**Background**

Small fabrication shops weld steel frames and brackets in batches. They need a floor-mounted six-axis arc-welding robot arm that carries its own wire feeder, spool and torch. They run it two shifts a day and pay for its repairs. Control cabinet and welding source exist already. The maker is a machine builder with foundry, machine shop and sheet shop, and plans 400 arms a year. Its enclosed mills take pieces up to 700 mm; longer ones go to an open gantry mill that only roughs. There is no money for steel moulds.

**Goals**

- Carry 6 kg, centred up to 100 mm ahead of the tool face and 100 mm off its axis.
- Reach a radius of 1,405 mm at the wrist centre.
- Return to a taught point within 0.1 mm, approached from the same side.
- Turn the three main axes at 125°/s or more, and the base at least 150° each way.
- Let any drive motor be changed on site without parting the main links.
- An overrun into an end stop at full speed may cost a cheap part, never a main link.
- Cost no more than €9,000 to make, without cabinet and source.

**Constraints**

- Floor: four M16 anchors on a 250 mm square.
- Mass: at most 190 kg with welding equipment, without wire.
- Supply: 220 V three-phase, 4.4 kW of motors.
- Tool face: the torch's shock sensor has a 45 mm spigot and six M4 screws on a 35 mm circle. A torch collision must open both channels of the cabinet's stop circuit.
- Wire: 1.2 mm, on ISO 544 spools 270 mm across and 100 to 103 mm wide, up to 15 kg full.
- Torch: 350 A, with a Euro central connection and a 34 mm cable.
- No welding current may reach the robot's earth.
- Spatter, grinding dust and oily hands are normal.

---

## What the load asks of each axis

The worst case for the shoulder is the arm stretched out level. I estimate the lower arm at 31 kg, the elbow with feeder at 26 kg, the forearm at 7 kg and the wrist at 1.5 kg. At 0.3, 0.73, 1.05 and 1.27 m they make 368 N m. The payload adds 6 × 9.81 × 1.49 = 88 N m, so J2 holds about 456 N m.

The lengths follow from the radius: 140 mm from J1 to J2, 630 mm of lower arm, then √(150² + 617²) = 635 mm to the wrist centre. Together they give 1,405 mm.

## Where cable, spool and motors go

| Choice | Taken | Rejected, and why |
|---|---|---|
| Torch cable | Outside, past a solid wrist | Through a hollow wrist: of the strain wave units I use, only the one with a 142 mm flange passes a 34 mm cable. J6 needs a 64 mm flange. |
| J3 motor | On the elbow | At the shoulder, with a parallel link: moving 3.65 kg saves 3.65 × 9.81 × 0.63 = 23 N m, but adds a link and its bearings. |
| Spool | On the turret | On the elbow: 15 kg × 9.81 × 0.63 m = 93 N m more, or 549 of J2's 600 N m. |
| J1 motor | Beside the axis, through a gear pair | On the axis: it blocks the harness, which would then have to wrap round the base. |

The price aim settles the first row, since a hollow wrist makes every unit beyond the elbow larger. J2 holds its load without a balancer, so there is none.

## Six drives within 4.4 kW

The motors are 1.5, 1.5, 0.75, 0.4, 0.1 and 0.1 kW, 4.35 kW in all. Each has a spring-applied brake and an absolute encoder.

| Axis | Load, N m | Drive rating, N m | Motor torque × ratio, N m | Motor speed / limit, rpm |
|---|---|---|---|---|
| J1 | acceleration | 490 | 716 | 3,142 / 3,200 |
| J2 | 456 | 600 | 726 | 2,924 / 3,200 |
| J3 | about 115 | 245 | 302 | 2,940 / 5,000 |
| J4 | 13 | 36 | 106 | 3,014 / 5,000 |
| J5 | 13 | 21 | 32 | 2,867 / 5,000 |
| J6 | 6 | 7 | 16 | 4,167 / 5,000 |

J1 turns an estimated 56 kg m² at full reach. At 490 N m it gains 158°/s (2.76 rad/s) in 56 × 2.76 / 490 = 0.32 s.

J1 to J3 use cycloidal reducers and J4 to J6 strain wave units. Each has its own output bearing; at J5 a thin ball bearing on the other side of the fork helps to carry the wrist. J1's 27 and 99 teeth and its 32.54:1 reducer make 119:1.

J5's and J6's motors lie in the fork behind the wrist, each with a belt under a side cover. J6's drive runs along the J5 axis and through mitre gears. Turning J5 therefore turns J6 slightly, and the controller must take that out.

## Iron near the floor, aluminium beyond the elbow

The lower arm is a hollow ductile iron box, about 112 × 67 mm at the waist with walls of 7 to 10 mm. Its section modulus there is about 77,000 mm³, so J2's peak of 1,500 N m gives 20 MPa. Stiffness decides the metal: aluminium of the same shape would bend about 2.4 times as far. Eighteen M8 screws hold the arm to J2. At 25 kN each and a friction of 0.15 they carry about 3.2 kN m.

From the elbow outward mass costs shoulder torque, so those castings are aluminium.

| Pieces | Material | Process, and what it asks |
|---|---|---|
| Base, turret, lower arm | Ductile iron | Sand-cast round cores: 1.2° draft, 3 mm stock; large seats ground |
| Elbow housing, forearm tube, wrist fork, junction box; cable, tail and wrist covers | Aluminium A356 | Sand-cast, milled; tube ends turned |
| Wrist body, J4 bracket, torch holder, cross bars | Aluminium 6061-T6 | Milled; bars sawn first |
| Spindle and cap | Aluminium 6061-T6 | Turned |
| J1 gear pair | 16MnCr5 | Hobbed, case-hardened, bores ground |
| J6 shaft, bearing seat, tool flange, J1 tube, washers | Steel C45 | Turned; running seats ground |
| Stop post; stop dog | S235; 42CrMo4 | Milled |
| Lids, brackets, motor plates, tray; hatch | S235; aluminium 5052 | Laser-cut, bent where needed |
| Feeder chassis and door; feeder cover | DC01 | Laser-cut; turret-punched for louvres; all bent |
| J4 tube, tray insulators; tray bushes | Acetal; phenolic laminate | Turned or laser-cut; turned |
| Gaskets; spool spring; battery board | NBR; stainless 304; FR4 | Die-cut; coiled; circuit board |

At 400 a year, sand patterns suit the budget. The lower arm is 789 mm long, too long for the enclosed mills. The gantry roughs it, and grinding makes both reducer seats true.

## Stops that spare the castings

J2 and J3 land on polyurethane buffers. I estimate 265 J at J2, taken in 14.5 mm with 37 kN, and 50 J at J3.

J1 turns 170° each way, which leaves room for only one narrow post. The post is mild steel, 17 × 16 mm, and is struck 13 mm above its foot. It yields at 235 × 725 / 13 = 13 kN, well before the alloy steel dog. It is held by two M10 screws and is renewed after a hard crash.

## Keeping 350 A out of the robot's earth

The wire drive, torch socket and current socket are insulated from the feeder. The feeder's tray stands on 3 mm acetal and is held through phenolic bushes. At 5 N m an M6 screw pulls about 4.2 kN. A 28 mm steel washer spreads that over 546 mm² of bush: 7.7 MPa. The acetal below creeps, so how much of the pull remains has to be worked out.

The shock sensor's two contacts have four cores of their own, through feeder and user line to both stop channels.

## Harness

Two unlike sockets in the base, one for power and one for encoders, prevent crossed plugs. The leads and an air hose rise through a 39 mm bore in J1. A 28 mm conduit loops to the lower arm, runs inside it and loops on to the elbow. The wrist's leads pass through J4.

## Bought parts

Motors, reducers, belts, pulleys, mitre gears, bearings, seals, buffers, connectors, conduit, wire drive, gas valve, shock sensor, torch and lifting sling are bought.

## Assembly and repair

The J1 reducer goes under the turret, and the turret onto the base. J1's motor, J2's drive and the lower arm follow. Elbow and wrist are built on the bench and screwed on. Then come harness, covers, grease, feeder and torch. Slots 6 mm wide at each joint take a gauge blade to set the zeros.

J1's motor lifts out upward, and J2's and J3's come out sideways. J4's leaves by the hatch, and the wrist motors by the side covers. J2's needs the spool off. J2's and J3's brakes leave with their motors, so the arm must be propped first. A loose prop can slip: each robot needs a bolted lock for both joints, which fits wherever a dead motor has left them, with margin over 456 N m at J2 and 115 N m at J3. Its seats on the castings have to be worked out. J4's to J6's brakes leave too, so the tool must come off first.

## Check against the brief

| Target | Verdict |
|---|---|
| 6 kg at the stated offsets | Met for static torque; J6 is tightest, 6 of 7 N m. Tilting loads on the wrist's bearings to be tested |
| 1,405 mm radius | Met |
| 0.1 mm repeatability | To be tested |
| Two shifts a day | Not shown: the life of reducers, bearings and belts is to be calculated for that duty |
| Main axes 125°/s | Met: 158, 145 and 140°/s |
| Base 150° each way | 170° as drawn; whether the longer stop pads leave 150° has to be worked out |
| Motors changed on site | J2, J3: missed until their locks are worked out. Others: met by layout. Time to be tested |
| Overrun spares main links | J2, J3: to be tested. J1: missed until pads, post and dog are worked out, then to be tested |
| €9,000 | Not costed, which must be done before release; solid wrist, sand castings and no balancer serve it |
| Anchors, tool face, spool, torch | Met: four 18 mm holes on 250 mm; 45 mm recess, six M4 on 35 mm; spindle for 270 mm spools 100 to 103 mm wide, 15 kg giving 15 × 9.81 × 105 / 467 = 33 of 235 MPa in its bracket; 350 A, Euro socket, 34 mm cable |
| 190 kg | Not shown: an estimate of 172 kg leaves under a tenth; to be summed piece by piece, then weighed |
| 220 V, 4.4 kW | Met: 4.35 kW |
| Both stop channels opened | Met by wiring; to be tested |
| Spatter, dust, oily hands | To be tested: the arm's covers have gaskets, but the feeder's louvres are open and need a filter; latch wing and knurled spool nut are 32 mm across |
| No welding current to earth | To be tested: feeder and tray are insulated, but at the clamp it rests on the torch's own housing; an insulating sleeve there, and an insulating tip for the set screw that passes through it, aren't in the model yet |

Weak spots, all still open:

- J1's pads take only about 35 J of an estimated 280 J at full speed and reach, 215 J in the arm and 65 J in the motor's rotor, so this stop is no safety limit. The brief asks only 150° each way, so up to 20° must go to longer pads that take the whole 280 J; pads, post and dog have to be worked out together.
- J1's gear pair has 0.2 mm of play. That is 0.2 / 74.25 / 32.54 × 1,405 = 0.12 mm at the wrist centre when the direction reverses. No encoder sits on the output to see it. If braking carries J1 across it on a same-side approach, the pair must be cut with less play.
- With the arm stretched out the robot tips when it is lifted, even from the right seats. The tag of the sling sold with it shows the folded pose for lifting. All three eyes stay on the sling's swivels, and the turret has no seats to park them in, since the robot can tip when hung from parked eyes too. A tag prevents no wrong lift: a brace that fits only the folded pose, and without which the sling can't be hung, must be designed.
- The shoulder loop bends to about 70 mm, ten diameters of its thickest lead, and the elbow loop to 63 mm, nine diameters. J1 and J4 also twist their leads 170° each way. Their flex life is to be tested.

I have yet to draw the joint locks, the stronger J1 stop, the lifting brace, the torch clamp's insulation and the feeder's filter into the model that follows. All five hold up its release.

design.py (build123d, millimetres) builds the pieces and their assembly, and ends with product, the parts list, where each made piece names the folder of its shop programs. Its other words: bodies: what moves as one, the first standing still; joins: how the copies of a body hold; joints: a tree, each at 0 in the pose drawn; couples: gears, screws, belts and cables; springs: their two ends; cables: drawn only; order: each copy with the way it comes from, and how far; show: about six seconds of the product at work; stands: false if it is held, hung or bolted down; mounted: what a wall, door or bench holds; yearly: how many are made in a year; spec: the ratings, loads, sizes and flows of such a product; drives: what moves each axis; tools: tool points with their payload. Part 1 of 5:

FILE: design.py
"""Six-axis arc-welding arm: 6 kg payload, 1405 mm radius, with wire feeder, spool and torch."""
import functools
import math
from dataclasses import dataclass

from build123d import *


# ---- Axes
SHOULDER_X, SHOULDER_Z = 140, 415  # J2 ahead of J1 and above the floor
ARM_L = 630  # J2 to J3
ELBOW_RISE = 150  # J3 up to J4
FOREARM_L = 617  # J3 to the wrist centre
FLANGE_L = 100  # wrist centre to the tool face
LEAN_BACK, DROOP, WRIST_DOWN = 49.5, 0.5, 93.5

# ---- Foundry and machine shop
DRAFT, STOCK, LEAD_IN = 1.2, 3, 0.5
PLAY, LARGE_PLAY, MILLED_PLAY = 0.03, 0.04, 0.08  # off a spigot in a bored seat; off one over 100 across, whose seat is ground if it is iron; off one that is milled
PRESS, LIGHT_PRESS, SLIP = 0.012, 0.006, 0.01  # interference of a thin and of a miniature bearing's tight ring; play of the other ring
PIN_PRESS = 0.02  # a pin that nothing shuts in has its hole reamed so much under size
PITCH = {3: 0.5, 4: 0.7, 5: 0.8, 6: 1, 8: 1.25, 10: 1.5}
TAP_DRILL = {3: 2.5, 4: 3.3, 5: 4.2, 6: 5, 8: 6.8, 10: 8.5}
CLEARANCE = {3: 3.4, 4: 4.5, 5: 5.5, 6: 6.6, 8: 9, 10: 11}
CAP_HEAD = {3: (5.5, 2.5), 4: (7, 3), 5: (8.5, 4), 6: (10, 5), 8: (13, 6), 10: (16, 8)}  # ISO 4762: head, key
COUNTERBORE = {3: 6.5, 4: 8, 5: 10, 6: 11, 8: 14, 10: 18}
POINT = 140  # carbide drills
CLINCH = (5.4, 0.9, 7.9, 2)  # self-clinching nut M4: shank and its length, body and its height
GASKET_SHEET, GASKET_T = 1, 0.8  # as cut, as squeezed
ZERO_W = 6  # slots for the gauge blade that sets each axis' zero

# ---- Base
FOOT, FOOT_H, FOOT_R, RELIEF_W, RELIEF_H = 300, 16, 22, 104, 4
ANCHOR_PITCH, ANCHOR_D, ANCHOR_SPOT = 250, 18, 32  # M16 anchors
FOOT_EDGE, JACK_HOLES, DRAIN_HOLES = 148.5, (125, 98, 8), (220, 6)  # locating edge; x, y, thread; circle, diameter
DRUM_R, DRUM_H, DRUM_WALL = 148, 160, 11
BOX_X, BOX_Y, BOX_TOP, BOX_WALL = -205, 85, 141, 9
BOX_MOUTH, BOX_MID = (136, 90), 78
DECK_Z, DECK_T, DECK_BOSS_R, DECK_RIB = 86, 16, 88, 12
STOP_PAD_Z, STOP_X, POST_X, POST_TOP, STOP_W, POST_W = 145, (-197, -155), -178, 187, 84, 16  # the post is the stop's weak link: a crash bends it, not the turret, and it is renewed
J1_DRAIN, J1_DRAIN_Z, J1_DRAIN_D, J1_DRAIN_RING = (70, 60), 93.5, 6, 9  # grease outlet under the reducer: radius and angle; O-ring's bore
LID, LID_T = (164, 118), 3
SOCKETS, SOCKET_CUTS = [(28, 22), (23, -22)], [(66, 30), (56, 24)]  # power above, encoders below
BOX_BACK_X, EARTH_STUD, AIR_INLET = -150, (-12, 0), (-170, 84.6, 45)
HARNESS_Z, HARNESS_D, TIE_X = 57, 35, (-100, -84)  # where the harness is tied under the deck
TONGUE_W, TONGUE_T, TONGUE_END, TONGUE_TOP, TIE_SEAT, TIE_W = 26, 3, -73, 104, 44, 7.6
BOARD, BOARD_T, BOARD_AT, STANDOFF_L, CELL_AT, BOARD_PLUG = (44, 80), 1.6, (-42, 0), 14, (-10, 0), (16, 0)
CELL_COVER, CELL_COVER_T, CELL_WINDOW = (54, 112), 2, (46, 83)  # the battery board comes out with it
BOARD_LOOP = (-172, 64, 112)  # far corner of the loop in the board's lead, which lets the cover come out to the hand

# ---- Turret
DISC_Z, DISC_R = 162, 151
DISC = [(0, DISC_Z), (DISC_R, DISC_Z), (DISC_R, 171, 2), (146, 175, 2), (104, 187), (0, 187)]
LOCK_HOLES = [(-124, 65), (99, 99), (-99, -99)]  # M8, for the transport lock
BELL_R, BELL_TOP, TURRET_WALL = 128, 243, 9
CHEEK_Y, CHEEK_BACK = -88, 6
CHEEK = [(-120, 170, 10), (88, 170, 10), (88, 250, 20), (140, 330, 10), (90, 366, 10), (-20, 369, 4), (-21, 340, 5), (-120, 276, 24)]
CHEEK_ROOM = [(-109, 250, 6), (90, 250, 6), (122, 298, 6), (70, 318, 60), (30, 358, 6), (-8, 358, 6), (-12, 334, 8), (-109, 271, 10)]
THROAT_LEAN, THROAT_TOP = 56, 332  # the bell's front leans forward to the shoulder ring
GUSSET, GUSSET_Y = [(2, 358, 5), (70, 358, 5), (70, 432, 5), (40, 438, 5)], -14
RING_R, RING_Y, RING_RELIEF, MARK_LUG = 102, -90, 111, (5, 30, 116)  # lug: centre, width, top
MARK_Y, MARK_DIMPLE = -84, (2, 109, 5, 1)  # the lug's near face; its dimple: x and z from J2, diameter, depth
REAR_LUG_X, REAR_LUG_Z, REAR_LUG_Y = -163, (169, 208, 246), -84
DOG_SEAT_Z, DOG_X, DOG_W, DOG_NOSE, DOG_DROP = 178, (142, 171, 198), (70, 44), (16, 174.5), 14  # widths of root and shoulder; nose's width and start
DOG_HOLES, DOG_DOWEL, STOP_BUFFER = (152, 11, 27), (8, 20), (20, 12)  # x, y of screws and of dowels; square and thickness
DOG_DOWEL_HOLE = 8.1  # the dowels are tight in the turret only, and the dog slips over them
J2_ANVIL, J2_BUFFER_AT = (140, 274, 15), (-1, 367.5)  # x, z and lean of the forward stop's face; where the rear buffer lands on the cheek
HOOD = [(-48, 235, 6), (48, 235, 6), (48, 322, 22), (-48, 322, 22)]  # over the harness at the J1 axis
HOOD_Y, MOTOR_BOSS, J1_MOTOR_Z, J2_MOTOR_Y = 26, (69, 164), 252, 10
MOTOR_SCREW_BOSS = 27  # deep behind each motor's face, so that its screw holes stay out of the grease
POST_GAP = 8  # the motor boss's corners are rounded off about J1, to pass the stop post by so much
GEAR_ROOM_Y, GEAR_ROOM_FLAT_Z = (CHEEK_Y + TURRET_WALL + 1, 134), 170  # near and far side; the near side's flat runs down to the reducer's seat
WELL, WELL_Y = [(-36, 221, 8), (42, 221, 8), (42, 262, 4), (-36, 262, 4)], -50
NEAR_PORT, FAR_PORT = (3, 247, 46), (86, 282, 32)  # x, z, diameter
# The robot is lifted in this pose, with J4 at 90 degrees, on three legs to a hook 2.5 m above its foot; each leg takes a third of the weight.
# Its eyes, one M8 and two M10, stay on the swivels of the sling that is sold with it; the turret has no other seats for them.
SLING_SEATS = [(145, -68, 528.5, 8, 25), (-147, -72, BELL_TOP, 10, 19), (-90, 110, BELL_TOP, 10, 25)]  # x, y, z, thread and its depth: shoulder ring, rear lug, ear
EYE_SPOT, EAR, EAR_Y = {8: 22, 10: 26}, (-108, 220, 247.5), 127  # spot faces for DIN 580's collars; the ear on the motor boss: its rear side, foot and top, and its end
TURRET_LEADS = [(9, (-5, -4)), (5.5, (-7, 5)), (9, (5, 3)), (5.5, (5, -7))]  # J1 motor and encoder, J2 motor and encoder: diameter, place in the far port
CABLE_COVER = [(-59, -43, 6), (21, -43, 6), (59, -9, 6), (5, 45, 6), (-59, 4, 6)]  # about the near port
CABLE_COVER_ROOM = [(-54, -38, 6), (19, -38, 6), (47, -12, 6), (0, 35, 6), (-54, 1, 6)]
COVER_BOSS = (8.5, 4)  # radius of each screw's boss, and of its blend into the wall
CABLE_COVER_H, COVER_WALL, OUTLET_AT, OUTLET_D, OUTLET_SEAT, OUTLET_DEEP = 48, 5, (28, 18, 24), 34, 48, 13
CONDUIT_FLANGE, FLANGE_SPOTS = (42, 45, 3), (16.5, 17.5)  # a screwed flange holds each end of the conduit
OUTLET_FITTING, JBOX_FITTING = (-15, -8, 3), (-7, 4, 12)  # from its seat: the spigot's end, the conduit's stop, the mouth
FITTING_BORE, FITTING_CLAWS = 22, (25.5, 1.2, (2.5, 6))  # claws lie in two of the conduit's grooves: bore, width, places above the stop
RELIEF_BORE = 18.5  # a grommet in the outlet's spigot grips the leads
MODULE, PINION_TEETH, GEAR_TEETH, BACKLASH = 1.5, 27, 99, 0.1
GEAR_Z, GEAR_W, GEAR_BORE, PINION_Z, PINION_W, PINION_L, PINION_HUB = 194, 12, 54, 192, 16, 52, 35
PINION_WASHER = (30, 4)
J1_OFFSET = MODULE * (PINION_TEETH + GEAR_TEETH) / 2
J1_TUBE, J1_TUBE_FLANGE, J1_TUBE_TOP = (45, 39), (78, 6), 238
J1_TUBE_GROOVE, J1_FACE_RING = (42, 5, 3), 55  # O-rings that keep the grease in: bottom, start and width of a groove; bore
J1_SEAL, J1_SEAL_Z, J1_SEAL_FACE = (45, 62, 8), 226, 83  # DIN 3760
SPOOL_AT, SPOOL_D, SPOOL_W, SPOOL_BORE = (34, 362), 270, 100, 50.5  # ISO 544: bore 50.5 to 53, width 100 to 103
SPOOL_PLATE_Y, SPOOL_PLATE_T, SPOOL_BEND_R, SPOOL_JOG_Z, SPOOL_FOOT_Z = 208, 5, 6, 254, 194
SPOOL_STEM, SPINDLE_FLANGE, SPINDLE_JOURNAL, SPOOL_CAP, CAP_SPIGOT = (-46, 66), (70, 8), (50, 94), (70, 6), 5
FELT_T, FELT_GIVE, BRAKE_STUD, BRAKE_PIN, BRAKE_PIN_AT = 3, 0.2, (70, 16), (4, 24, 10), (16, 0)  # stud and pin: length, and how deep they sit
BRAKE_WIRE, BRAKE_SPRING_D, BRAKE_COILS, BRAKE_FREE, BRAKE_FITTED = 1.6, 15, 4, 30, 22  # 48 N
SPOOL_PLATE = [(72, 290, 10), (72, 396, 30), (-84, 440, 6), (-136, 448, 6), (-161, 431, 4), (-68, 278, 10)]
GUIDE_AT = (-137, 433)

# ---- Lower arm: x runs from J2 to J3
ARM_FRONT, ARM_BACK, ARM_PART, HUB_FACE, ARM_WALL, ARM_EDGE = -165, -98, -107, -95, 8, 7
ARM_HUBS = (89, 70)
ARM_FLANK = [(175, 320, -260), (330, 3056, -3000), (505, 274, -220)]  # hollow arcs: x, distance from the middle, radius
RECESS_Y, RECESS_R, RECESS_END = -124, (67, 58), ((100, 36), (69, 34))  # ends: reach from the axis, half width
SCOOP, SCOOP_DEEP = [(166, -35, 16), (492, -27, 16), (492, 27, 16), (166, 35, 16)], 3
ARM_GATE = (88, 22)  # flat where the gate is milled off
PUSH_OFF, HUB_RING = (8, 25, 2), 28  # grease outlet in each hub's middle: thread and its recess; O-ring's bore
KIDNEY, KIDNEY_DEEP = 9, 2  # sunk field round each group of J2 screws: reach past their middles
ARM_PADS, ARM_PAD_D = [(123, 43), (123, -43), (545, 38), (545, -38)], 21
HOLDER_X, CONDUIT_Y, CONDUIT_D = (78, ARM_L - 52), -141, 28
ARC_GROOVE = (89, 96, 3)  # in the J2 recess's floor: inner and outer radius, depth
# A buffer is its diameter, height, thread and the stud's length. A J2 buffer takes an overrun at full speed and load, 265 J, in 14.5 mm with 37 kN.
J2_BUFFER, J2_BUFFER_Y, J2_STOPS = (40, 30, 8, 12), -68, (83, -155)  # the arm's lean back when each touches
STOP_BLOCK_R, STOP_BLOCK_Y, STOP_WALL, STOP_WALL_END = 123, -47, 14, 200  # both sit on one block, which clears the turret's lug and stands on a thicker wall
J3_BUFFER, J3_BUFFER_Y, J3_STOPS, LUG_L = (20, 25, 6, 10), -84, (75, -98), 20  # how far the elbow is shut when each touches
LUG_RUN_OUT = 8  # each buffer's seat is milled so far past it

# ---- Elbow: origin on J3
BARREL_R, BARREL_X, BARREL_WALL, COLLAR_R, COLLAR_X = 68, (-77, 160), 7, 71, 143
ELBOW_RING_R, ELBOW_RING_Y = 84, -90
NECK, NECK_Y, NECK_BACK = [(-73, -66, 8), (-40, -72, 6), (50, -20, 6), (50, 135, 6), (-73, 135, 6)], -68, 8
NECK_ROOM = [(-62, 58, 6), (0, 76, 60), (39, 68, 6), (39, 135, 6), (-62, 135, 6)]
WEB, WEB_Y, WEB_HOLE = [(40, 20, 6), (84, 11, 6), (148, 79, 8), (148, 125, 6), (40, 125, 6)], -44, (91, 62, 22)
WEB_RIM, WEB_RIM_Y = 11, -58
ELBOW_MARK, ELBOW_MARK_Y = (-4, 27, 95), -70
J3_ANVILS, J3_ANVIL_R, J3_ANVIL, J3_ANVIL_Y = (15, 142), 97, (11, 18), -89  # angles of the stops' faces; reach past the buffer's middle, thickness
JBOX_AT, JBOX, JBOX_Y, JBOX_H, JBOX_PORT = (96, 152), (102, 108), -70, 24, (62, 70)
JBOX_CONDUIT, JBOX_SOCKET, JBOX_AIR, JBOX_CAP, JBOX_EARTH = (8, -12), (-6, 31), (25, 31), (-27, -15), (-38, 18)
JBOX_BORES = {"conduit": (JBOX_CONDUIT, 26), "socket": (JBOX_SOCKET, 20), "air": (JBOX_AIR, 10), "cap": (JBOX_CAP, 20)}
HATCH_AT, HATCH, HATCH_Y, HATCH_T, LEDGE_Y, HATCH_REAR = (37, ELBOW_RISE), (202, 122), 92, 3, 71, -56
TRAY_RIBS, TRAY_RIB, TRAY_Z, TRAY_SCREW_Y = (40, 133), (18, 66), 243, 50
INSULATOR_T, TRAY_BUSH = 3, (28, 3, 9)  # the tray is insulated from the elbow; bush: collar, its height, shank
TRAY_WASHER_T, BUSH_BORE = 4, 6.4
SENSOR_WAY, SENSOR_PORT, SENSOR_PORT_Z, SENSOR_HOLES = (18, 70), (12, 20), 211, (10, 11)  # down into the elbow: gland's thread and seat; holes in floor and tray
TAIL_L, TAIL_R = 62, 37
J3_MOTOR_Y, J4_MOTOR_X, J4_BRACKET_T = 12, 78, 12
J4_TEETH, J4_BELT, J4_OFFSET, BELT_SHIM = (36, 60), 255, 54.4, 2  # HTD 3M; the shims come 3 thick and are peeled to give 65 N a span
J4_TUBE, J4_TUBE_COLLAR, J4_TUBE_L, J3_PORT = (32, 27), (44, 3), (94, 14), (-48, 69, 18)
J3_LEADS, WRIST_LEADS = [(7, (-3, 0)), (4.5, (4, 0))], (4.4, 4, 4.4, 4)  # motor before encoder: diameter, place in the port

# ---- Forearm and wrist: origin at the wrist centre
TUBE_FLANGE_R, TUBE_FLANGE_X, TUBE_END = 57, (-443, -425), -212
TUBE_ROWS = [(-430, 40.5, 40.5, 2), (-403, 40, 40, 2), (-376, 39.5, 39.5, 2), (-349, 39, 39, 2), (-322, 38.5, 38.5, 2), (-295, 38, 38, 2),
             (-268, 38, 38, 2), (-250, 39, 38, 2.1), (-235, 43, 39.5, 2.7), (-222, 47.5, 41, 3.4), (-207, 48.5, 41, 3.5)]  # x, half width, half height, fullness
TUBE_BORE, FORK_SPIGOT = (64, 50), (58, 5)
SCALLOP, FORK_SPOTS = (-256, -224, 14), [(41, 14), (29, 32)]  # from, to, width; screws at the sides and at the corners, all outside the tube, so that a straight driver reaches them
FORK_DOWEL, FORK_DOWEL_Y = (4, 12), 39
FORK_Y, FORK_GAP, FORK_BOSS_R, CROTCH_X = 52, 35, 50, -71
WRIST_SIDE = [(-185, -40, 39), (42, -40, 25), (42, 40, 25), (-185, 40, 39)]
FORK_WINDOW, FORK_ROOM, FORK_PORT, FORK_CORE = (-168, -77, 25), (36, 32), (46, 8), 42
WRIST_COVER_H, WRIST_COVER_WALL, WRIST_COVER_BEVEL = 22, 4, 8
J5_MOTOR_X, J6_MOTOR_X, WRIST_TEETH, BELT_Y, MOTOR_PLATE_T = -144, -99, 24, 65.5, 4  # HTD 3M
PULLEY_RISE = 3  # hubs above the fork's sides
WRIST_KEY, SHAFT_KEYS_Y = (2, 10, 1.2), (14, 63)  # DIN 6885: square, length, depth in the shaft; middles on the J6 shaft
# The wrist motors' leads lie in a loop, above for J5 and below for J6, so that the plug follows its motor out through the window
LEAD_LOOPS = [[(-168, 0), (-156, 30), (-104, 30), (-104, -24), (J5_MOTOR_X, -24), (J5_MOTOR_X, 5)], [(-168, 0), (-156, 22), (J6_MOTOR_X, 22), (J6_MOTOR_X, -5)]]
LOOP_Z, LOOP_PLUG, LOOP_PLUGS_AT = 22.5, (20, 13, 8), [(LEAD_LOOPS[0][2][0], 3), (-136, LEAD_LOOPS[1][1][1])]  # each plug lies between the other motor and the fork's wall
BODY_R, BODY_Y, NOSE_Z, NOSE_R, BODY_ROOM_D = 40, 34, -56, 33, 38
WRIST_BEARING, SHAFT_BEARING, J6_SHAFT_D, MITRE_TEETH, MITRE_BACK = (30, 42, 7), (8, 16, 5), 8, 20, 20
SEAT_FLANGE, SEAT_PILOT = (56, 4), 38
FLANGE_D, FLANGE_T, FLANGE_NECK, FLANGE_RECESS, FLANGE_BORE = 55, 8, 44, (45, 4), 25

# ---- Welding equipment
TRAY_X, TRAY_W, TRAY_T, TRAY_LIP, TRAY_TAIL, TRAY_DROP = (-150, 209), 180, 3, 20, 56, 20
BAR_X, BAR = (-4, 168), (20, 14)
FEEDER_X, FEEDER_H, FEEDER_T, FEEDER_R, FEEDER_LIP = (-44, 209), 162, 2, 16, 16
LOUVRE, LOUVRE_X, LOUVRE_Z, LOUVRE_PITCH, LOUVRE_ROWS = (46, 8, 4), (79, 148), 310, 13, 4
HINGE_X, HINGE, HINGE_HOLES = (2, 182), (40, 40, 4), 12
LATCH_AT, LATCH_D, LATCH_FLATS, LATCH_CAM, LATCH_WING = (168, 275), 16, 14, 33, (32, 4, 17)
WIRE_Z, ROLL_X, ROLL_D, EURO_D = 314, 110, 30, 34
REAR_FITTINGS = {"power": (45, 337, 24), "gas": (45, 275, 12), "wire": (0, WIRE_Z, 12), "control": (-45, 275, 16)}  # y, z, thread
CURRENT_SOCKET, CURRENT_FLATS, LINER_D = (32, 18, 13), 22, 4.5  # EN 60974-12, size 35-50: housing, sleeve, pin
BUTTONS, BUTTON_D = [(-55, WIRE_Z + 20), (-55, WIRE_Z - 34)], 16  # wire inching and gas test: y, z
# The shock sensor's four cores have plugs of their own, M8 with 4 poles to IEC 61076-2-104, at the torch and at the feeder
M8_SOCKET, M8_PLUG = (8, 11, 8), (10, 32, 26, 9)  # thread, flats, length of shank, hexagon and nose each; diameter, length, and where and how far out its lead leaves
TORCH_SOCKET_AT = (-25, 58)  # x, z on the torch's collar
FEEDER_SOCKET_AT = (62, WIRE_Z + 6)  # y, z in the feeder's front wall
GAS_PORT_L, GAS_INLET_L, GAS_RING = 12, 12, (6, 2.5)  # the inlet's tip squeezes the O-ring by a fifth on the floor of the valve's port
SENSOR_D, SENSOR_L, SENSOR_STUD, STUD_FLATS = 55, 56, (22, 6), 18
TORCH_AT, TORCH_LEAN, TORCH_BEND, TORCH_D = (118, -195), 22.5, 25, 32  # clamp's middle from the wrist centre
TORCH_ARM_W, CLAMP_W, CLAMP_L, SADDLE_T, CAP_T = 24, 52, 42, 28, 22


@dataclass(frozen=True)
class Servo:
    """AC servo motor with brake and encoder; z = 0 is its flange, the shaft points to +z."""
    size: int
    pcd: int
    screw: int
    flange: int
    spigot: tuple
    shaft: tuple
    key: tuple  # DIN 6885: width, height over the shaft
    lengths: tuple  # ends of stator, brake and encoder
    rating: str
    grams: tuple  # stator, rotor, brake, encoder


@dataclass(frozen=True)
class Reducer:
    """Reducer with its own output bearing; z = 0 is its flange's seat, the output looks to +z."""
    flange: tuple  # diameter, thickness
    spigot: tuple  # diameter, length below the seat
    nose: tuple  # diameter, height
    output: tuple  # diameter, height
    bore: float
    ratio: float
    name: str
    grams: tuple  # case, output, input


# Bought drives
SERVO_130 = Servo(130, 145, 8, 12, (110, 5), (22, 55), (6, 2.5), (108, 150, 178), "1.5 kW, 220 V, 6 A, 6 N m at 2500 rpm, 3200 rpm at most, with oil seal", (5600, 2300, 1500, 300))
SERVO_80 = Servo(80, 90, 6, 8, (70, 3), (19, 35), (6, 2.5), (92, 128, 152), "750 W, 220 V, 4 A, 2.4 N m at 3000 rpm, 5000 rpm at most, with oil seal", (2000, 850, 650, 150))
SERVO_60 = Servo(60, 70, 5, 7, (50, 3), (14, 30), (5, 2), (74, 108, 128), "400 W, 220 V, 2.8 A, 1.27 N m at 3000 rpm, 5000 rpm at most", (950, 390, 380, 80))
SERVO_40 = Servo(40, 46, 4, 5, (30, 2.5), (8, 18), (2, 0.8), (52, 80, 100), "100 W, 220 V, 1 A, 0.32 N m at 3000 rpm, 5000 rpm at most", (330, 110, 190, 50))
J1_GEAR = Reducer((222, 18), (182, 10), (182, 54), (160, 62), 48, 32.54, "cycloidal reducer, hollow, size 50C, 32.54 to 1, 490 N m, with main bearing and oil seal", (6200, 7400, 600))
J2_GEAR = Reducer((183, 18), (150, 28), (148, 30), (128, 38), 0, 121, "cycloidal reducer, size 60N, 121 to 1, 600 N m, with main bearing and oil seal", (3900, 4700, 350))
J3_GEAR = Reducer((134, 14), (110, 26), (108, 28), (94, 36), 0, 126, "cycloidal reducer, size 25N, 126 to 1, 245 N m, with main bearing and oil seal", (1700, 1950, 200))
J4_GEAR = Reducer((142, 12), (115, 34), (115, 13), (108, 22), 36, 50, "strain wave reducer, sealed hollow unit 32, 50 to 1, 76 N m, crossed roller output", (1700, 900, 450))
J5_GEAR = Reducer((74, 5.5), (60, 7), (50, 9), (44, 15), 0, 100, "strain wave reducer, sealed flat unit 17, 100 to 1, 24 N m, crossed roller output", (360, 150, 22))
J6_GEAR = Reducer((64, 5), (50, 33), (48, 6), (38, 10), 0, 50, "strain wave reducer, sealed high-torque unit 14, 50 to 1, 7 N m, crossed roller output", (320, 115, 28))
J2_SEAT_Y, J3_SEAT_Y, J5_SEAT_Y = -62, -64, -43


# ---- Sketch planes: each looks out of the face that it names
def near(y, x=0, z=0):
    return Plane((x, y, z), (1, 0, 0), (0, -1, 0))


def far(y, x=0, z=0):
    return Plane((x, y, z), (1, 0, 0), (0, 1, 0))


def front(x, y=0, z=0):
    return Plane((x, y, z), (0, 1, 0), (1, 0, 0))


def rear(x, y=0, z=0):
    return Plane((x, y, z), (0, -1, 0), (-1, 0, 0))


def top(z, x=0, y=0):
    return Plane((x, y, z), (1, 0, 0), (0, 0, 1))


def under(z, x=0, y=0):
    return Plane((x, y, z), (1, 0, 0), (0, 0, -1))


def on(plane, x=0, y=0, z=0, turn=0):
    """The plane, shifted and turned within itself."""
    return Plane(plane.location * Location((x, y, z), (0, 0, turn)))


def within(frame, plane):
    return Plane(frame.location * plane.location)


def flipped(plane):
    return Plane(plane.origin, plane.x_dir, -plane.z_dir)


def behind(face, plane):
    """A side plane, with its origin level with the face's and its x running into the metal behind the face."""
    return Plane((face.origin.X, plane.origin.Y, face.origin.Z), -face.z_dir, plane.z_dir)


def polar(r, angle):
    return r * math.cos(math.radians(angle)), r * math.sin(math.radians(angle))


def bolt_circle(pcd, count, start=0):
    return [polar(pcd / 2, start + 360 * k / count) for k in range(count)]


def four(x, y, at=(0, 0)):
    return [(at[0] + i * x, at[1] + j * y) for i in (-1, 1) for j in (-1, 1)]


def seen_from_far(corners):
    return [(c[0], -c[1], *c[2:]) for c in corners]


# ---- Outlines
def closed(turns):
    """A face from (start, middle, end) arcs and corners, joined by lines."""
    edges = []
    for (a, mid, b), (then, _, _) in zip(turns, turns[1:] + turns[:1]):
        if mid is not None:
            edges.append(Edge.make_three_point_arc(a, mid, b))
        if (then - b).length > 1e-6:
            edges.append(Edge.make_line(b, then))
    face = Face(Wire(edges))
    return face if face.normal_at().Z > 0 else Face(Wire([e.reversed() for e in edges[::-1]]))


def outline(corners):
    """A face from corners (x, y) or (x, y, radius)."""
    points, turns = [Vector(c[0], c[1]) for c in corners], []
    for k, (p, corner) in enumerate(zip(points, corners)):
        a, b = (points[k - 1] - p).normalized(), (points[(k + 1) % len(points)] - p).normalized()
        r, half = corner[2] if len(corner) > 2 else 0, math.radians(a.get_angle(b)) / 2
        turns.append((p + a * (r / math.tan(half)), p + (a + b).normalized() * (r / math.sin(half) - r), p + b * (r / math.tan(half))) if r else (p, None, p))
    return closed(turns)


def wrap(circles, grow=0):
    """A face that runs anticlockwise round circles (x, y, radius); a negative radius is a hollow."""
    circles = [(Vector(x, y), r + grow) for x, y, r in circles]
    ways = [math.atan2((d - c).Y, (d - c).X) + math.asin((r - s) / (d - c).length) for (c, r), (d, s) in zip(circles, circles[1:] + circles[:1])]
    turns = []
    for k, (c, r) in enumerate(circles):
        sweep = (ways[k] - ways[k - 1]) % math.tau - (math.tau if r < 0 else 0)
        turns.append(tuple(c + Vector(math.sin(t), -math.cos(t)) * r for t in (ways[k - 1], ways[k - 1] + sweep / 2, ways[k])))
    return closed(turns)


def span(x0, x1, y0, y1, r=0):
    return outline([(x0, y0, r), (x1, y0, r), (x1, y1, r), (x0, y1, r)])


def oblong(w, h, r=0, at=(0, 0)):
    return span(at[0] - w / 2, at[0] + w / 2, at[1] - h / 2, at[1] + h / 2, r)


def disc(d, at=(0, 0)):
    return Face(Wire.make_circle(d / 2, Plane((at[0], at[1], 0))))


def slot(start, end, width):
    """Along x, between the middles of its round ends."""
    return wrap([(start, 0, width / 2), (end, 0, width / 2)])


def flatted(d, flats, at=(0, 0), upright=False):
    return (disc(d, at) & oblong(*((flats, 2 * d) if upright else (2 * d, flats)), at=at)).faces()[0]


def inset(face, by):
    return Face(face.outer_wire().offset_2d(-by))


def hexagon(flats):
    return outline(bolt_circle(flats / math.cos(math.pi / 6), 6))


def oval(x, half_w, half_h, fullness):
    """A section across x between an ellipse (fullness 2) and a rounded square."""
    radius = lambda c, s: (abs(c / half_w) ** fullness + abs(s / half_h) ** fullness) ** (-1 / fullness)
    points = [Vector(x, c * radius(c, s), s * radius(c, s)) for c, s in bolt_circle(2, 24, 90)]
    return Wire([Edge.make_spline(points, periodic=True, parameters=list(range(25)))])


def involute(teeth, module, backlash):
    """Outline of a 20 degree spur gear with a tooth on +x."""
    pitch, base = module * teeth / 2, module * teeth / 2 * math.cos(math.radians(20))
    roll = lambda r: math.sqrt(max((r / base) ** 2 - 1, 0)) - math.acos(min(base / r, 1))
    half = lambda r: math.degrees((math.pi * module / 2 - backlash) / (2 * pitch) + roll(pitch) - roll(r))
    root, tip, turns = pitch - 1.25 * module, pitch + module, []
    radii = (max(root, base - 0.3 * module), pitch, tip)
    for k in range(teeth):
        at = lambda r, way: Vector(*polar(r, 360 * k / teeth + way * half(r)))
        foot = [(at(root, way), None, at(root, way)) for way in (-1, 1)] if radii[0] > root else []
        turns += [*foot[:1], tuple(at(r, -1) for r in radii), tuple(at(r, 1) for r in radii[::-1]), *foot[1:]]
    return closed(turns)


# ---- Features
def prism(face, plane, height):
    return Solid.extrude(plane * face, plane.z_dir * height)


def rod(d, plane, height, at=(0, 0)):
    return prism(disc(d, at), plane, height)


def drawn(face, plane, height, edge=0, draft=DRAFT):
    """Extruded away from a mould's parting with draft, its far edges rounded."""
    solid = Solid.extrude_taper(face, (0, 0, height), draft)
    if edge:
        solid = solid.fillet(edge, solid.faces().sort_by(Axis.Z)[-1].edges())
    return plane * solid


def across(corners, y_near, y_far, edge=0):
    """A side outline drawn both ways from the parting at y = 0."""
    return [drawn(outline(corners), near(0), -y_near, edge), drawn(outline(seen_from_far(corners)), far(0), y_far, edge)]


def drafted(solid, face, parting):
    """The solid within the face, drawn both ways from the parting."""
    return solid & (drawn(face, parting, 200) + drawn(face.mirror(Plane.XZ), flipped(parting), 200))


def turned(profile, plane=Plane.XY):
    """Revolved about the plane's normal from corners (r, z) or (r, z, radius)."""
    return plane * Solid.revolve(Plane.XZ * outline(profile), 360, Axis.Z)


def ring(outer, inner, plane, height):
    return turned([(inner / 2, 0), (outer / 2, 0), (outer / 2, height), (inner / 2, height)], plane)


def seat(d, plane, depth):
    """A bore below the plane, with a lead-in chamfer."""
    return turned([(0, 0), (d / 2 + LEAD_IN, 0), (d / 2, -LEAD_IN), (d / 2, -depth), (0, -depth)], plane)


def drilled(d, depth, point=POINT):
    return [(d / 2, -depth), (0, -depth - d / 2 / math.tan(math.radians(point / 2)))]


def tapped(d, plane, depth, point=POINT):
    """A blind thread, drilled three pitches deeper."""
    return turned([(0, 0), (d / 2, 0), (d / 2, -depth), (TAP_DRILL[d] / 2, -depth), *drilled(TAP_DRILL[d], depth + 3 * PITCH[d], point)], plane)


def reamed(d, plane, depth, point=POINT):
    return turned([(0, 0), (d / 2, 0), *drilled(d, depth, point)], plane)


def zero_slot(name):
    floor, run, height = ZERO_SLOTS[name]
    return prism(slot(0, run, ZERO_W), floor, height)


def cut(*tools):
    add(list(tools), mode=Mode.SUBTRACT)


def fold(plane, width, t, r, angle):
    """A bend that starts on the plane's y axis and runs to +x, up (angle > 0) or down; gives it and the plane of the next leg. The sheet lies on z = 0 to t."""
    centre = t + r if angle > 0 else -r
    bend = Solid.revolve(front(0) * span(width[0], width[1], 0, t), abs(angle), Axis((0, 0, centre), (0, -1 if angle > 0 else 1, 0)))
    return plane * bend, Plane(plane.location * Pos(0, 0, centre) * Rot(0, -angle, 0) * Pos(0, 0, -centre))


SCREW_SETS = []


@dataclass
class Screws:
    """A set of screws. face: where their threads begin, looking toward the heads; grip: from there to the heads."""
    name: str
    link: str
    d: int
    length: int
    face: Plane
    grip: float
    spots: list
    standard: str = "ISO4762"

    def __post_init__(self):
        if self.link:
            SCREW_SETS.append(self)

    @property
    def depth(self):
        return math.ceil(self.length - self.grip + 1.5 * PITCH[self.d])

    def threads(self, through=0, point=POINT):
        return [rod(self.d, self.face, -through, p) if through else tapped(self.d, on(self.face, *p), self.depth, point) for p in self.spots]

    def holes(self, sunk=0):
        shanks = [rod(CLEARANCE[self.d], self.face, self.grip + sunk + 0.5, p) for p in self.spots]
        return shanks + [rod(COUNTERBORE[self.d], self.face.offset(self.grip), sunk, p) for p in self.spots if sunk]

    def countersinks(self):
        rim, shank = 1.12 * self.d + 0.1, CLEARANCE[self.d] / 2
        return [turned([(0, 0), (shank, 0), (shank, self.grip - rim + shank), (rim, self.grip), (0, self.grip)], on(self.face, *p)) for p in self.spots]

    def clinch_holes(self):
        return [disc(CLINCH[0], p) for p in self.spots]

    def clinch_nuts(self):
        """Pressed into the back of the feeder's sheet."""
        return [LINK[self.link] * flipped(on(self.face, *p, -FEEDER_T)).location * make_clinch_nut() for p in self.spots]

    def fitted(self):
        screw = make_screw(self.standard, self.d, self.length)
        return [LINK[self.link] * on(self.face, *p, self.grip).location * screw for p in self.spots]

    def names(self):
        return [f"{self.name}-{k + 1}" for k in range(len(self.spots))]


# ---- Links, as posed
def leaning(back):
    return Pos(SHOULDER_X, 0, SHOULDER_Z) * Rot(0, -90 - back, 0)


SHOULDER = leaning(LEAN_BACK)
ELBOW = Pos((SHOULDER * Pos(ARM_L, 0, 0)).position) * Rot(0, DROOP, 0)
WRIST = ELBOW * Pos(FOREARM_L, 0, ELBOW_RISE)
HAND = WRIST * Rot(0, WRIST_DOWN - 90, 0)  # J6 points down its -z
LINK = {"base": Location(), "turret": Location(), "J1 input": Location(), "J1 rotor": Location(), "J2 rotor": Location(), "lower arm": SHOULDER,
        "elbow": ELBOW, "J3 rotor": ELBOW, "J4 input": ELBOW, "door": ELBOW, "forearm": WRIST, "wrist": HAND, "tool": HAND}

# ---- Mounting faces, each in its link
J1_SEAT = under(DISC_Z)
J1_MOTOR = on(under(J1_MOTOR_Z, 0, J1_OFFSET), turn=-90)
J2_SEAT = near(J2_SEAT_Y, SHOULDER_X, SHOULDER_Z)
J2_MOTOR = on(near(J2_MOTOR_Y, SHOULDER_X, SHOULDER_Z), turn=-90)
J2_OUTPUT = near(J2_SEAT_Y - J2_GEAR.output[1])
J3_SEAT = near(J3_SEAT_Y)
J3_MOTOR = on(near(J3_MOTOR_Y), turn=180)
J3_OUTPUT = near(J3_SEAT_Y - J3_GEAR.output[1], ARM_L)
J4_SEAT = front(BARREL_X[1], 0, ELBOW_RISE)
J4_MOTOR = on(front(J4_MOTOR_X, J4_OFFSET, ELBOW_RISE), turn=180)
J4_OUTPUT = front(BARREL_X[1] + J4_GEAR.output[1] - FOREARM_L)
J4_PULLEY = J4_SEAT.offset(-J4_GEAR.spigot[1] - 8)
J5_SEAT = far(J5_SEAT_Y - J5_GEAR.flange[1])  # this unit bears on its flange's output side
J5_OUTPUT = J5_SEAT.offset(J5_GEAR.output[1] + J5_GEAR.flange[1])
J4_BELT_PLANE = J4_PULLEY.offset(-16)
J5_PLATE, J6_PLATE = near(-FORK_Y, J5_MOTOR_X), far(FORK_Y, J6_MOTOR_X)
J5_MOTOR, J6_MOTOR = on(J5_PLATE, turn=90), on(J6_PLATE, turn=90)
J6_SEAT = under(NOSE_Z)
J6_OUTPUT = J6_SEAT.offset(J6_GEAR.output[1])
TOOL_FACE = under(-FLANGE_L)
SENSOR_END = TOOL_FACE.offset(SENSOR_L + SENSOR_STUD[1])
TORCH = Plane(Pos(TORCH_AT[0], 0, TORCH_AT[1]) * Rot(0, TORCH_LEAN, 0))
TORCH_SOCKET_FACE, FEEDER_SOCKET_FACE = on(top(TORCH_SOCKET_AT[1], TORCH_SOCKET_AT[0]), turn=180), on(front(FEEDER_X[1], *FEEDER_SOCKET_AT), turn=180)
SENSOR_SOCKETS = [("tool", within(TORCH, TORCH_SOCKET_FACE)), ("elbow", FEEDER_SOCKET_FACE)]
LID_FACE = rear(BOX_X - GASKET_T, 0, BOX_MID)
CELL_COVER_FACE = on(LID_FACE, *BOARD_AT, LID_T + GASKET_T)
BOARD_FACE = flipped(CELL_COVER_FACE.offset(CELL_COVER_T - STANDOFF_L))
CABLE_COVER_FACE = near(CHEEK_Y - GASKET_T, *NEAR_PORT[:2])
OUTLET = Plane(OUTLET_AT, (0, 0, 1), (1, 1, 0))  # in the cable cover's upper front wall
DOG_CHEEKS = [face(way * DOG_NOSE[0] / 2, DOG_X[2] - STOP_BUFFER[0] / 2, DOG_SEAT_Z - DOG_DROP + STOP_BUFFER[0] / 2) for face, way in ((near, -1), (far, 1))]
J2_STOP_FACES = [top(J2_BUFFER_AT[1], J2_BUFFER_AT[0], J2_BUFFER_Y), Plane(Pos(J2_ANVIL[0], J2_BUFFER_Y, J2_ANVIL[1]) * Rot(0, J2_ANVIL[2], 0) * front(0).location)]
J3_STOP_FACES = [Plane(Rot(0, -angle, 0) * face(0, J3_ANVIL_R, J3_BUFFER_Y).location) for angle, face in zip(J3_ANVILS, (under, top))]
J2_BUFFER_SEATS = [Plane(leaning(back).inverse() * flipped(face.offset(J2_BUFFER[1])).location) for back, face in zip(J2_STOPS, J2_STOP_FACES)]
J3_BUFFER_SEATS = [Plane(Pos(ARM_L, 0, 0) * Rot(0, 90 + shut, 0) * flipped(face.offset(J3_BUFFER[1])).location) for shut, face in zip(J3_STOPS, J3_STOP_FACES)]
LUGS = [(face, size) for faces, size in ((J2_BUFFER_SEATS, J2_BUFFER), (J3_BUFFER_SEATS, J3_BUFFER)) for face in faces]
JBOX_FACE = near(JBOX_Y - GASKET_T, *JBOX_AT)
HATCH_FACE = far(HATCH_Y + GASKET_T, *HATCH_AT)
TAIL_FACE = rear(BARREL_X[0] - GASKET_T, 0, ELBOW_RISE)
NEAR_COVER, FAR_COVER = near(-FORK_Y - GASKET_T), far(FORK_Y + GASKET_T)
SPOOL_FACE = far(SPOOL_PLATE_Y + SPOOL_PLATE_T, *SPOOL_AT)
SPINDLE_END, CAP_FACE = SPOOL_FACE.offset(SPINDLE_FLANGE[1] + SPINDLE_JOURNAL[1]), SPOOL_FACE.offset(SPINDLE_FLANGE[1] + SPOOL_W + FELT_T - FELT_GIVE)
FEEDER_Z, RIB_Z = TRAY_Z + TRAY_T, TRAY_Z - INSULATOR_T
HINGE_AXIS, LATCH = front(0, 0, FEEDER_Z + FEEDER_H + HINGE[2]), far(TRAY_W / 2, *LATCH_AT)
J1_PORTS = [top(BELL_TOP, -104, 28), top(BELL_TOP, 88, 52)]  # grease inlet and vent
J1_OUTLET = Plane(Rot(0, 0, J1_DRAIN[1]) * front(DRUM_R - 2, 0, J1_DRAIN_Z).location)  # the outlets lie beyond the reducers
HUB_OUTLETS = [near(RECESS_Y, x) for x in (0, ARM_L)]
J2_PORTS = [on(far(J2_MOTOR_Y + STOCK, SHOULDER_X, SHOULDER_Z), x, 0) for x in (78, -78)]
J3_LEAD_PORT, FAR_PORT_FACE = far(NECK_BACK, *J3_PORT[:2]), far(CHEEK_BACK, *FAR_PORT[:2])
WRIST_WAYS, WRIST_PORT = list(zip(WRIST_LEADS, bolt_circle(8, 4, 45))), rear(TUBE_END - FORK_SPIGOT[1])
J3_PORTS = [on(far(J3_MOTOR_Y + STOCK), 0, y) for y in (-49, 49)]
EYE_SEATS = [(top(z, x, y), d, depth) for x, y, z, d, depth in SLING_SEATS]
MARK_FACE, SENSOR_PORT_FACE = near(MARK_Y, SHOULDER_X + MARK_DIMPLE[0], SHOULDER_Z + MARK_DIMPLE[1]), top(SENSOR_PORT_Z, *SENSOR_WAY)
TUBE_SIDES = [(face(way * (reach - 5)), aside) for faces, (reach, aside) in (((near, far), FORK_SPOTS[0]), ((under, top), FORK_SPOTS[1][::-1])) for face, way in zip(faces, (-1, 1))]  # floors of the scallops
# Each pair lines up at its axis' zero: arm upright, forearm level, hand in line. A slot is its floor, its run along x and its height.
ZERO_SLOTS = {
    "J1 base": (on(top(DRUM_H - 10, 0, -142), turn=-90), 12, 10), "J1 turret": (on(under(DISC_Z + 16, 0, -142), turn=90), 16, 16),
    "J2 turret": (on(top(SHOULDER_Z + MARK_LUG[2] - 8, SHOULDER_X, STOP_BLOCK_Y - 3), turn=90), 18, 8), "J2 arm": (far(STOP_BLOCK_Y - 3, STOP_BLOCK_R - 3), 56, 3),
    "J3 arm": (far(ARM_BACK - 2.5, ARM_L - 104), 16, 3), "J3 elbow": (on(near(ELBOW_MARK_Y + 10, 0, -91), turn=-90), 10, 11),
    "J4 elbow": (on(J4_SEAT, -BARREL_R, 0, -8, 180), 8, 8), "J4 tube": (near(2.5 - TUBE_FLANGE_R, TUBE_FLANGE_X[1] - 5), 10, 3),
    "J5 fork": (on(far(FORK_GAP - 1, 0, FORK_BOSS_R - 4), turn=-90), 10, FORK_Y - FORK_GAP + 1), "J5 body": (far(BODY_Y - 10, BODY_R - 2), 8, 10),
    "J6 body": (on(J6_SEAT, 0, -NOSE_R, -8, -90), 6, 8), "J6 flange": (on(top(FLANGE_L - FLANGE_T - 0.5 + J6_OUTPUT.origin.Z, 0, -FLANGE_D / 2 - 0.5), turn=-90), 6, FLANGE_T + 0.5),
}


def groups(starts, rows):
    """Three groups of screws on a cycloidal reducer's carrier posts."""
    return [polar(r, start + step) for start in starts for r, steps in rows for step in steps]


def motor_spots(servo):
    return bolt_circle(servo.pcd, 4, 45)


# ---- Screws: all go in with thread locker; the cap screws of reducers, motors and stops are class 12.9
LID_SCREWS = Screws("Lid screw", "base", 5, 12, rear(BOX_X, 0, BOX_MID), LID_T + GASKET_T, four(76, 52) + [(0, 52), (0, -52)], "ISO7380")
POWER_SCREWS, SIGNAL_SCREWS = (Screws(f"{name} socket screw", "base", 3, 6, LID_FACE.offset(LID_T), 2.5, four(w / 2 + 4, h / 2 - 2, at), "ISO7380") for name, at, (w, h) in zip(("Power", "Encoder"), SOCKETS, SOCKET_CUTS))
CELL_COVER_SCREWS = Screws("Battery cover screw", "base", 4, 6, CELL_COVER_FACE.offset(-GASKET_T), CELL_COVER_T + GASKET_T, four(18, 50), "ISO7380")
EARTH_SCREW = Screws("Earth screw", "base", 5, 10, rear(BOX_BACK_X, 26, DECK_Z + 9), 2, [(0, 0)])
TONGUE_SCREWS = Screws("Harness bracket screw", "base", 5, 12, rear(BOX_BACK_X, 0, DECK_Z + 9), TONGUE_T, [(-6.5, 0), (6.5, 0)])
BOARD_SCREWS = Screws("Board screw", "base", 3, 6, BOARD_FACE, BOARD_T, four(BOARD[0] / 2 - 4, BOARD[1] / 2 - 4))
STOP_SCREWS = Screws("Stop post screw", "base", 10, 25, top(STOP_PAD_Z), 6, [(-180, -30), (-180, 30)])
J1_OUTPUT_SCREWS = Screws("J1 output screw", "base", 10, 30, J1_SEAT.offset(J1_GEAR.output[1]), DISC_Z - J1_GEAR.output[1] - DECK_Z, groups((0, 120, 240), [(62, (-22, 0, 22))]))
J1_TUBE_SCREWS = Screws("J1 tube screw", "base", 5, 14, under(DECK_Z), J1_TUBE_FLANGE[1], bolt_circle(68, 3, 60))
J1_CASE_SCREWS = Screws("J1 case screw", "turret", 8, 30, J1_SEAT, J1_GEAR.flange[1], bolt_circle(204, 12, 15))
J1_MOTOR_SCREWS = Screws("J1 motor screw", "turret", 8, 25, flipped(J1_MOTOR), SERVO_130.flange, motor_spots(SERVO_130))
GEAR_SCREWS = Screws("Centre gear screw", "J1 input", 5, 20, on(top(GEAR_Z), turn=90), GEAR_W, bolt_circle(70, 6))
PINION_SCREW = Screws("Pinion screw", "J1 rotor", 6, 20, J1_MOTOR.offset(SERVO_130.shaft[1]), J1_MOTOR_Z - SERVO_130.shaft[1] - PINION_Z + PINION_WASHER[1], [(0, 0)], "ISO10642")
DOG_SCREWS = Screws("Stop dog screw", "turret", 8, 22, top(DOG_SEAT_Z), 8, [(DOG_HOLES[0], way * DOG_HOLES[1]) for way in (-1, 1)])
DOG_DOWELS = [(DOG_HOLES[0], way * DOG_HOLES[2]) for way in (-1, 1)]
BUFFER_SCREWS = [Screws(f"{name} buffer screw", "turret", 5, 10, face, 3, [(0, 0)], "ISO7380") for name, face in zip(("Near", "Far"), DOG_CHEEKS)]
CABLE_COVER_SCREWS = Screws("Cable cover screw", "turret", 5, 45, CABLE_COVER_FACE.offset(-GASKET_T), 37 + GASKET_T, [(-49, -30), (17, -30), (-48, -1), (46, -10)])
OUTLET_SCREWS = Screws("Outlet flange screw", "turret", 4, 10, within(CABLE_COVER_FACE, OUTLET), CONDUIT_FLANGE[2], four(*FLANGE_SPOTS), "ISO7380")
SPOOL_PLATE_SCREWS = Screws("Spool bracket screw", "turret", 8, 16, far(MOTOR_BOSS[1]), SPOOL_PLATE_T, four(34, 11, (0, -216)))
SPINDLE_SCREWS = Screws("Spindle screw", "turret", 6, 16, flipped(SPOOL_FACE), SPOOL_PLATE_T, bolt_circle(36, 4, 45), "ISO7380")
GUIDE_SCREWS = Screws("Wire guide screw", "turret", 5, 14, near(SPOOL_PLATE_Y + SPOOL_PLATE_T, *GUIDE_AT), SPOOL_PLATE_T, [(0, 0), (22, -3)], "ISO7380")
J2_CASE_SCREWS = Screws("J2 case screw", "turret", 8, 30, J2_SEAT, J2_GEAR.flange[1], bolt_circle(168, 16, 11.25))
J2_INPUT_SCREW, J3_INPUT_SCREW = (Screws(f"{name} input screw", f"{name} rotor", 6, 40, face.offset(servo.shaft[1]), 28, [(0, 0)]) for name, face, servo in (("J2", J2_MOTOR, SERVO_130), ("J3", J3_MOTOR, SERVO_80)))
J2_MOTOR_SCREWS = Screws("J2 motor screw", "turret", 8, 25, flipped(J2_MOTOR), SERVO_130.flange, motor_spots(SERVO_130))
J2_OUTPUT_SCREWS = Screws("J2 output screw", "lower arm", 8, 30, J2_OUTPUT, 16, groups((60, 180, 300), [(52, (-25.5, -8.5, 8.5, 25.5)), (36.5, (-12.5, 12.5))]))
J3_OUTPUT_SCREWS = Screws("J3 output screw", "lower arm", 8, 30, J3_OUTPUT, 16, groups((90, 210, 330), [(36, (-30, 0, 30))]))
HOLDER_SCREWS = Screws("Conduit holder screw", "lower arm", 5, 14, near(RECESS_Y), 5, [(x, z) for x in HOLDER_X for z in (-23, 23)])
J3_CASE_SCREWS = Screws("J3 case screw", "elbow", 6, 25, J3_SEAT, J3_GEAR.flange[1], bolt_circle(122, 12, 15))
J3_MOTOR_SCREWS = Screws("J3 motor screw", "elbow", 6, 18, flipped(J3_MOTOR), SERVO_80.flange, motor_spots(SERVO_80))
J4_CASE_SCREWS = Screws("J4 case screw", "elbow", 5, 22, J4_SEAT, J4_GEAR.flange[1], bolt_circle(130, 12, 15))
J4_MOTOR_SCREWS = Screws("J4 motor screw", "elbow", 5, 16, flipped(J4_MOTOR), SERVO_60.flange, motor_spots(SERVO_60))
J4_BRACKET_SCREWS = Screws("J4 bracket screw", "elbow", 5, 22, far(LEDGE_Y, J4_MOTOR_X + J4_BRACKET_T / 2, ELBOW_RISE), 10 + BELT_SHIM, [(0, -42), (0, 42)])
J4_PULLEY_SCREWS = Screws("J4 pulley screw", "J4 input", 3, 30, flipped(J4_PULLEY), 22, bolt_circle(44, 6))
HATCH_SCREWS = Screws("Hatch screw", "elbow", 4, 12, HATCH_FACE.offset(-GASKET_T), HATCH_T + GASKET_T, four(90, 54) + [(0, 54), (0, -54)], "ISO7380")
TAIL_SCREWS = Screws("Tail cover screw", "elbow", 5, 25, TAIL_FACE.offset(-GASKET_T), 16 + GASKET_T, bolt_circle(114, 4))

JBOX_SCREWS = Screws("Junction box screw", "elbow", 5, 20, JBOX_FACE.offset(-GASKET_T), 11 + GASKET_T, four(43, 46))
GLAND_SCREWS = Screws("Conduit flange screw", "elbow", 4, 8, on(JBOX_FACE, *JBOX_CONDUIT, JBOX_H), CONDUIT_FLANGE[2], four(*FLANGE_SPOTS), "ISO7380")
USER_SCREWS = Screws("User socket screw", "elbow", 3, 6, on(JBOX_FACE, *JBOX_SOCKET, JBOX_H), 2, four(10.5, 10.5), "ISO7380")
JBOX_EARTH_SCREW = Screws("User earth screw", "elbow", 4, 6, JBOX_FACE.offset(JBOX_H), 0, [JBOX_EARTH], "ISO7380")
TRAY_SCREWS = Screws("Tray screw", "elbow", 6, 25, top(RIB_Z), INSULATOR_T + TRAY_T + TRAY_BUSH[1] + TRAY_WASHER_T, [(x, way * TRAY_SCREW_Y) for x in TRAY_RIBS for way in (-1, 1)])
BAR_SCREWS = [Screws(f"{name} bar screw", "elbow", 5, 14, face(way * (TRAY_W / 2 - TRAY_T), 0, TRAY_Z - BAR[1] / 2), TRAY_T, [(x, 0) for x in BAR_X], "ISO7380")
              for name, face, way in (("Near", near, -1), ("Far", far, 1))]
CHASSIS_SCREWS = Screws("Feeder screw", "elbow", 5, 14, top(TRAY_Z), TRAY_T + FEEDER_T, [(x, y) for x in BAR_X for y in (-55, 55)])
PANEL_SCREWS = Screws("Feeder cover screw", "elbow", 4, 6, near(FEEDER_T - TRAY_W / 2), FEEDER_T, [(x, z) for x in (FEEDER_X[0] + 11, FEEDER_X[1] - 11) for z in (264, 373)], "ISO7380")
COVER_HINGE_SCREWS, DOOR_HINGE_SCREWS = (Screws(f"{name} hinge screw", link, 4, 8, top(FEEDER_Z + FEEDER_H), HINGE[2], [(x + k * HINGE_HOLES, way * HINGE_HOLES) for x in HINGE_X for k in (-1, 1)], "ISO10642")
                                         for name, link, way in (("Cover", "elbow", -1), ("Door", "door", 1)))
DRIVE_SCREWS = Screws("Wire drive screw", "elbow", 4, 10, top(FEEDER_Z + FEEDER_T), 6, four(44, 6, (ROLL_X - 20, 20)))
EURO_SCREWS = Screws("Torch socket screw", "elbow", 4, 8, front(FEEDER_X[1], 0, WIRE_Z), 4, bolt_circle(47, 3, 90), "ISO7380")
J4_OUTPUT_SCREWS = Screws("J4 output screw", "forearm", 5, 18, J4_OUTPUT, TUBE_FLANGE_X[1] - J4_OUTPUT.origin.X, bolt_circle(98, 12, 15))
FORK_SCREWS = Screws("Fork screw", "forearm", 5, 22, rear(TUBE_END), TUBE_END - SCALLOP[1], four(*FORK_SPOTS[0]) + four(*FORK_SPOTS[1]))
J5_CASE_SCREWS = Screws("J5 case screw", "forearm", 3, 12, near(J5_SEAT_Y), J5_GEAR.flange[1], bolt_circle(67, 8, 22.5))
SEAT_SCREWS = Screws("Bearing seat screw", "forearm", 4, 12, far(FORK_Y), SEAT_FLANGE[1], bolt_circle(47, 4, 45))
PLATE_SPOTS = [(2, 30), (14, 30), (8, -30)]
J5_PLATE_SCREWS, J6_PLATE_SCREWS = (Screws(f"{name} plate screw", "forearm", 4, 12, face, MOTOR_PLATE_T, PLATE_SPOTS) for name, face in (("J5", J5_PLATE), ("J6", J6_PLATE)))
J5_MOTOR_SCREWS, J6_MOTOR_SCREWS = (Screws(f"{name} motor screw", "forearm", 4, 10, flipped(face), SERVO_40.flange, bolt_circle(SERVO_40.pcd, 2, 135)) for name, face in (("J5", J5_PLATE), ("J6", J6_PLATE)))
COVER_SPOTS = [(-174, 19), (-174, -19), (-112, 34), (-112, -34), (-38, 34), (-38, -34), (30, 29), (30, -29)]
NEAR_COVER_SCREWS, FAR_COVER_SCREWS = (Screws(f"{name} cover screw", "forearm", 4, 20, face.offset(-GASKET_T), 12 + GASKET_T, COVER_SPOTS) for name, face in (("Near", NEAR_COVER), ("Far", FAR_COVER)))
J5_OUTPUT_SCREWS = Screws("J5 output screw", "wrist", 4, 14, J5_OUTPUT, 7, bolt_circle(22, 8))
J6_CASE_SCREWS = Screws("J6 case screw", "wrist", 3, 12, J6_SEAT, J6_GEAR.flange[1], bolt_circle(57, 8, 22.5))
J6_OUTPUT_SCREWS = Screws("J6 output screw", "tool", 4, 14, J6_OUTPUT, 8, bolt_circle(16.5, 6))
SENSOR_SCREWS = Screws("Sensor screw", "tool", 4, 20, TOOL_FACE.offset(-FLANGE_RECESS[1]), 12, bolt_circle(35, 6))
STUD_SCREW = Screws("Torch arm screw", "tool", 8, 30, SENSOR_END, 16, [(0, 0)])
SADDLE_SCREWS = Screws("Saddle screw", "tool", 5, 16, within(TORCH, front(-SADDLE_T)), 6, [(0, -9), (0, 3)])
CAP_SCREWS = Screws("Clamp screw", "tool", 4, 20, within(TORCH, front(-0.5)), 11, four(20.5, 13))
CLOCK_SCREW = Screws("Torch set screw", "tool", 5, 14, within(TORCH, near(-CLAMP_W / 2, -5.5)), 1, [(0, 0)])


# ==== Castings. Each *_casting gives the outer body with its stock, and the room that the core leaves in it.
@functools.cache
def base_casting():
    lean = math.tan(math.radians(DRAFT))
    rim, inside, deck_top = DRUM_R - (DRUM_H + STOCK - FOOT_H) * lean, DRUM_R - DRUM_WALL, DECK_Z + DECK_T + 1
    back = BOX_X - STOCK - 2
    with BuildPart() as body:
        add(drawn(oblong(FOOT, FOOT, FOOT_R), under(FOOT_H), FOOT_H + STOCK))
        for turn in (0, 90):
            cut(drawn(oblong(RELIEF_W + 12, FOOT + 40), on(top(-STOCK), turn=turn), STOCK + RELIEF_H, draft=40))
        add(turned([(0, FOOT_H), (DRUM_R, FOOT_H), (rim, DRUM_H + STOCK), (0, DRUM_H + STOCK)]))
        add(drawn(outline([(back, -BOX_Y, 6), (-134, -BOX_Y, 30), (-88, -110, 6), (-88, 110, 6), (-134, BOX_Y, 30), (back, BOX_Y, 6)]), top(FOOT_H), BOX_TOP - FOOT_H, 3))
        add(drawn(span(STOP_X[0] - 2, STOP_X[1] + 2, -STOP_W / 2 - 2, STOP_W / 2 + 2, 4), top(BOX_TOP - 2), STOP_PAD_Z + 4 - BOX_TOP))
        cut(turned([(0, deck_top + 2), (DECK_BOSS_R, deck_top + 2), (DECK_BOSS_R + 4, deck_top), (inside - 4, deck_top, 8), (inside - 1.5, DRUM_H + STOCK), (0, DRUM_H + STOCK)]))
    with BuildPart() as room:
        add(turned([(0, -STOCK), (inside + 1, -STOCK), (inside - 1.5, DECK_Z + 1, 8), (DECK_BOSS_R - 6, DECK_Z + 1), (DECK_BOSS_R - 10, DECK_Z - STOCK), (0, DECK_Z - STOCK)]))
        for turn in (45, 135, 225, 315):  # ribs from the deck to the feet
            cut(prism(outline([(DECK_BOSS_R - 4, DECK_Z + 4), (inside + 4, DECK_Z + 4), (inside + 4, 20)]), Plane(Rot(0, 0, turn) * near(DECK_RIB / 2).location), DECK_RIB))
        add(prism(oblong(*BOX_MOUTH, 10), rear(-156, 0, BOX_MID), -156 - back + 1))
        add(prism(span(-BOX_MOUTH[0] / 2, BOX_MOUTH[0] / 2, BOX_MID - BOX_MOUTH[1] / 2, DECK_Z - 4, 10), rear(-100), 60))
        add(prism(span(-BOX_Y + BOX_WALL + 2, BOX_Y - BOX_WALL - 2, FOOT_H + BOX_WALL, BOX_MID + BOX_MOUTH[1] / 2 + 2, 10), rear(BOX_BACK_X), 38))
    return body.part, room.part


J1_DRAIN_RUN = DRUM_R - J1_DRAIN[0] + 1
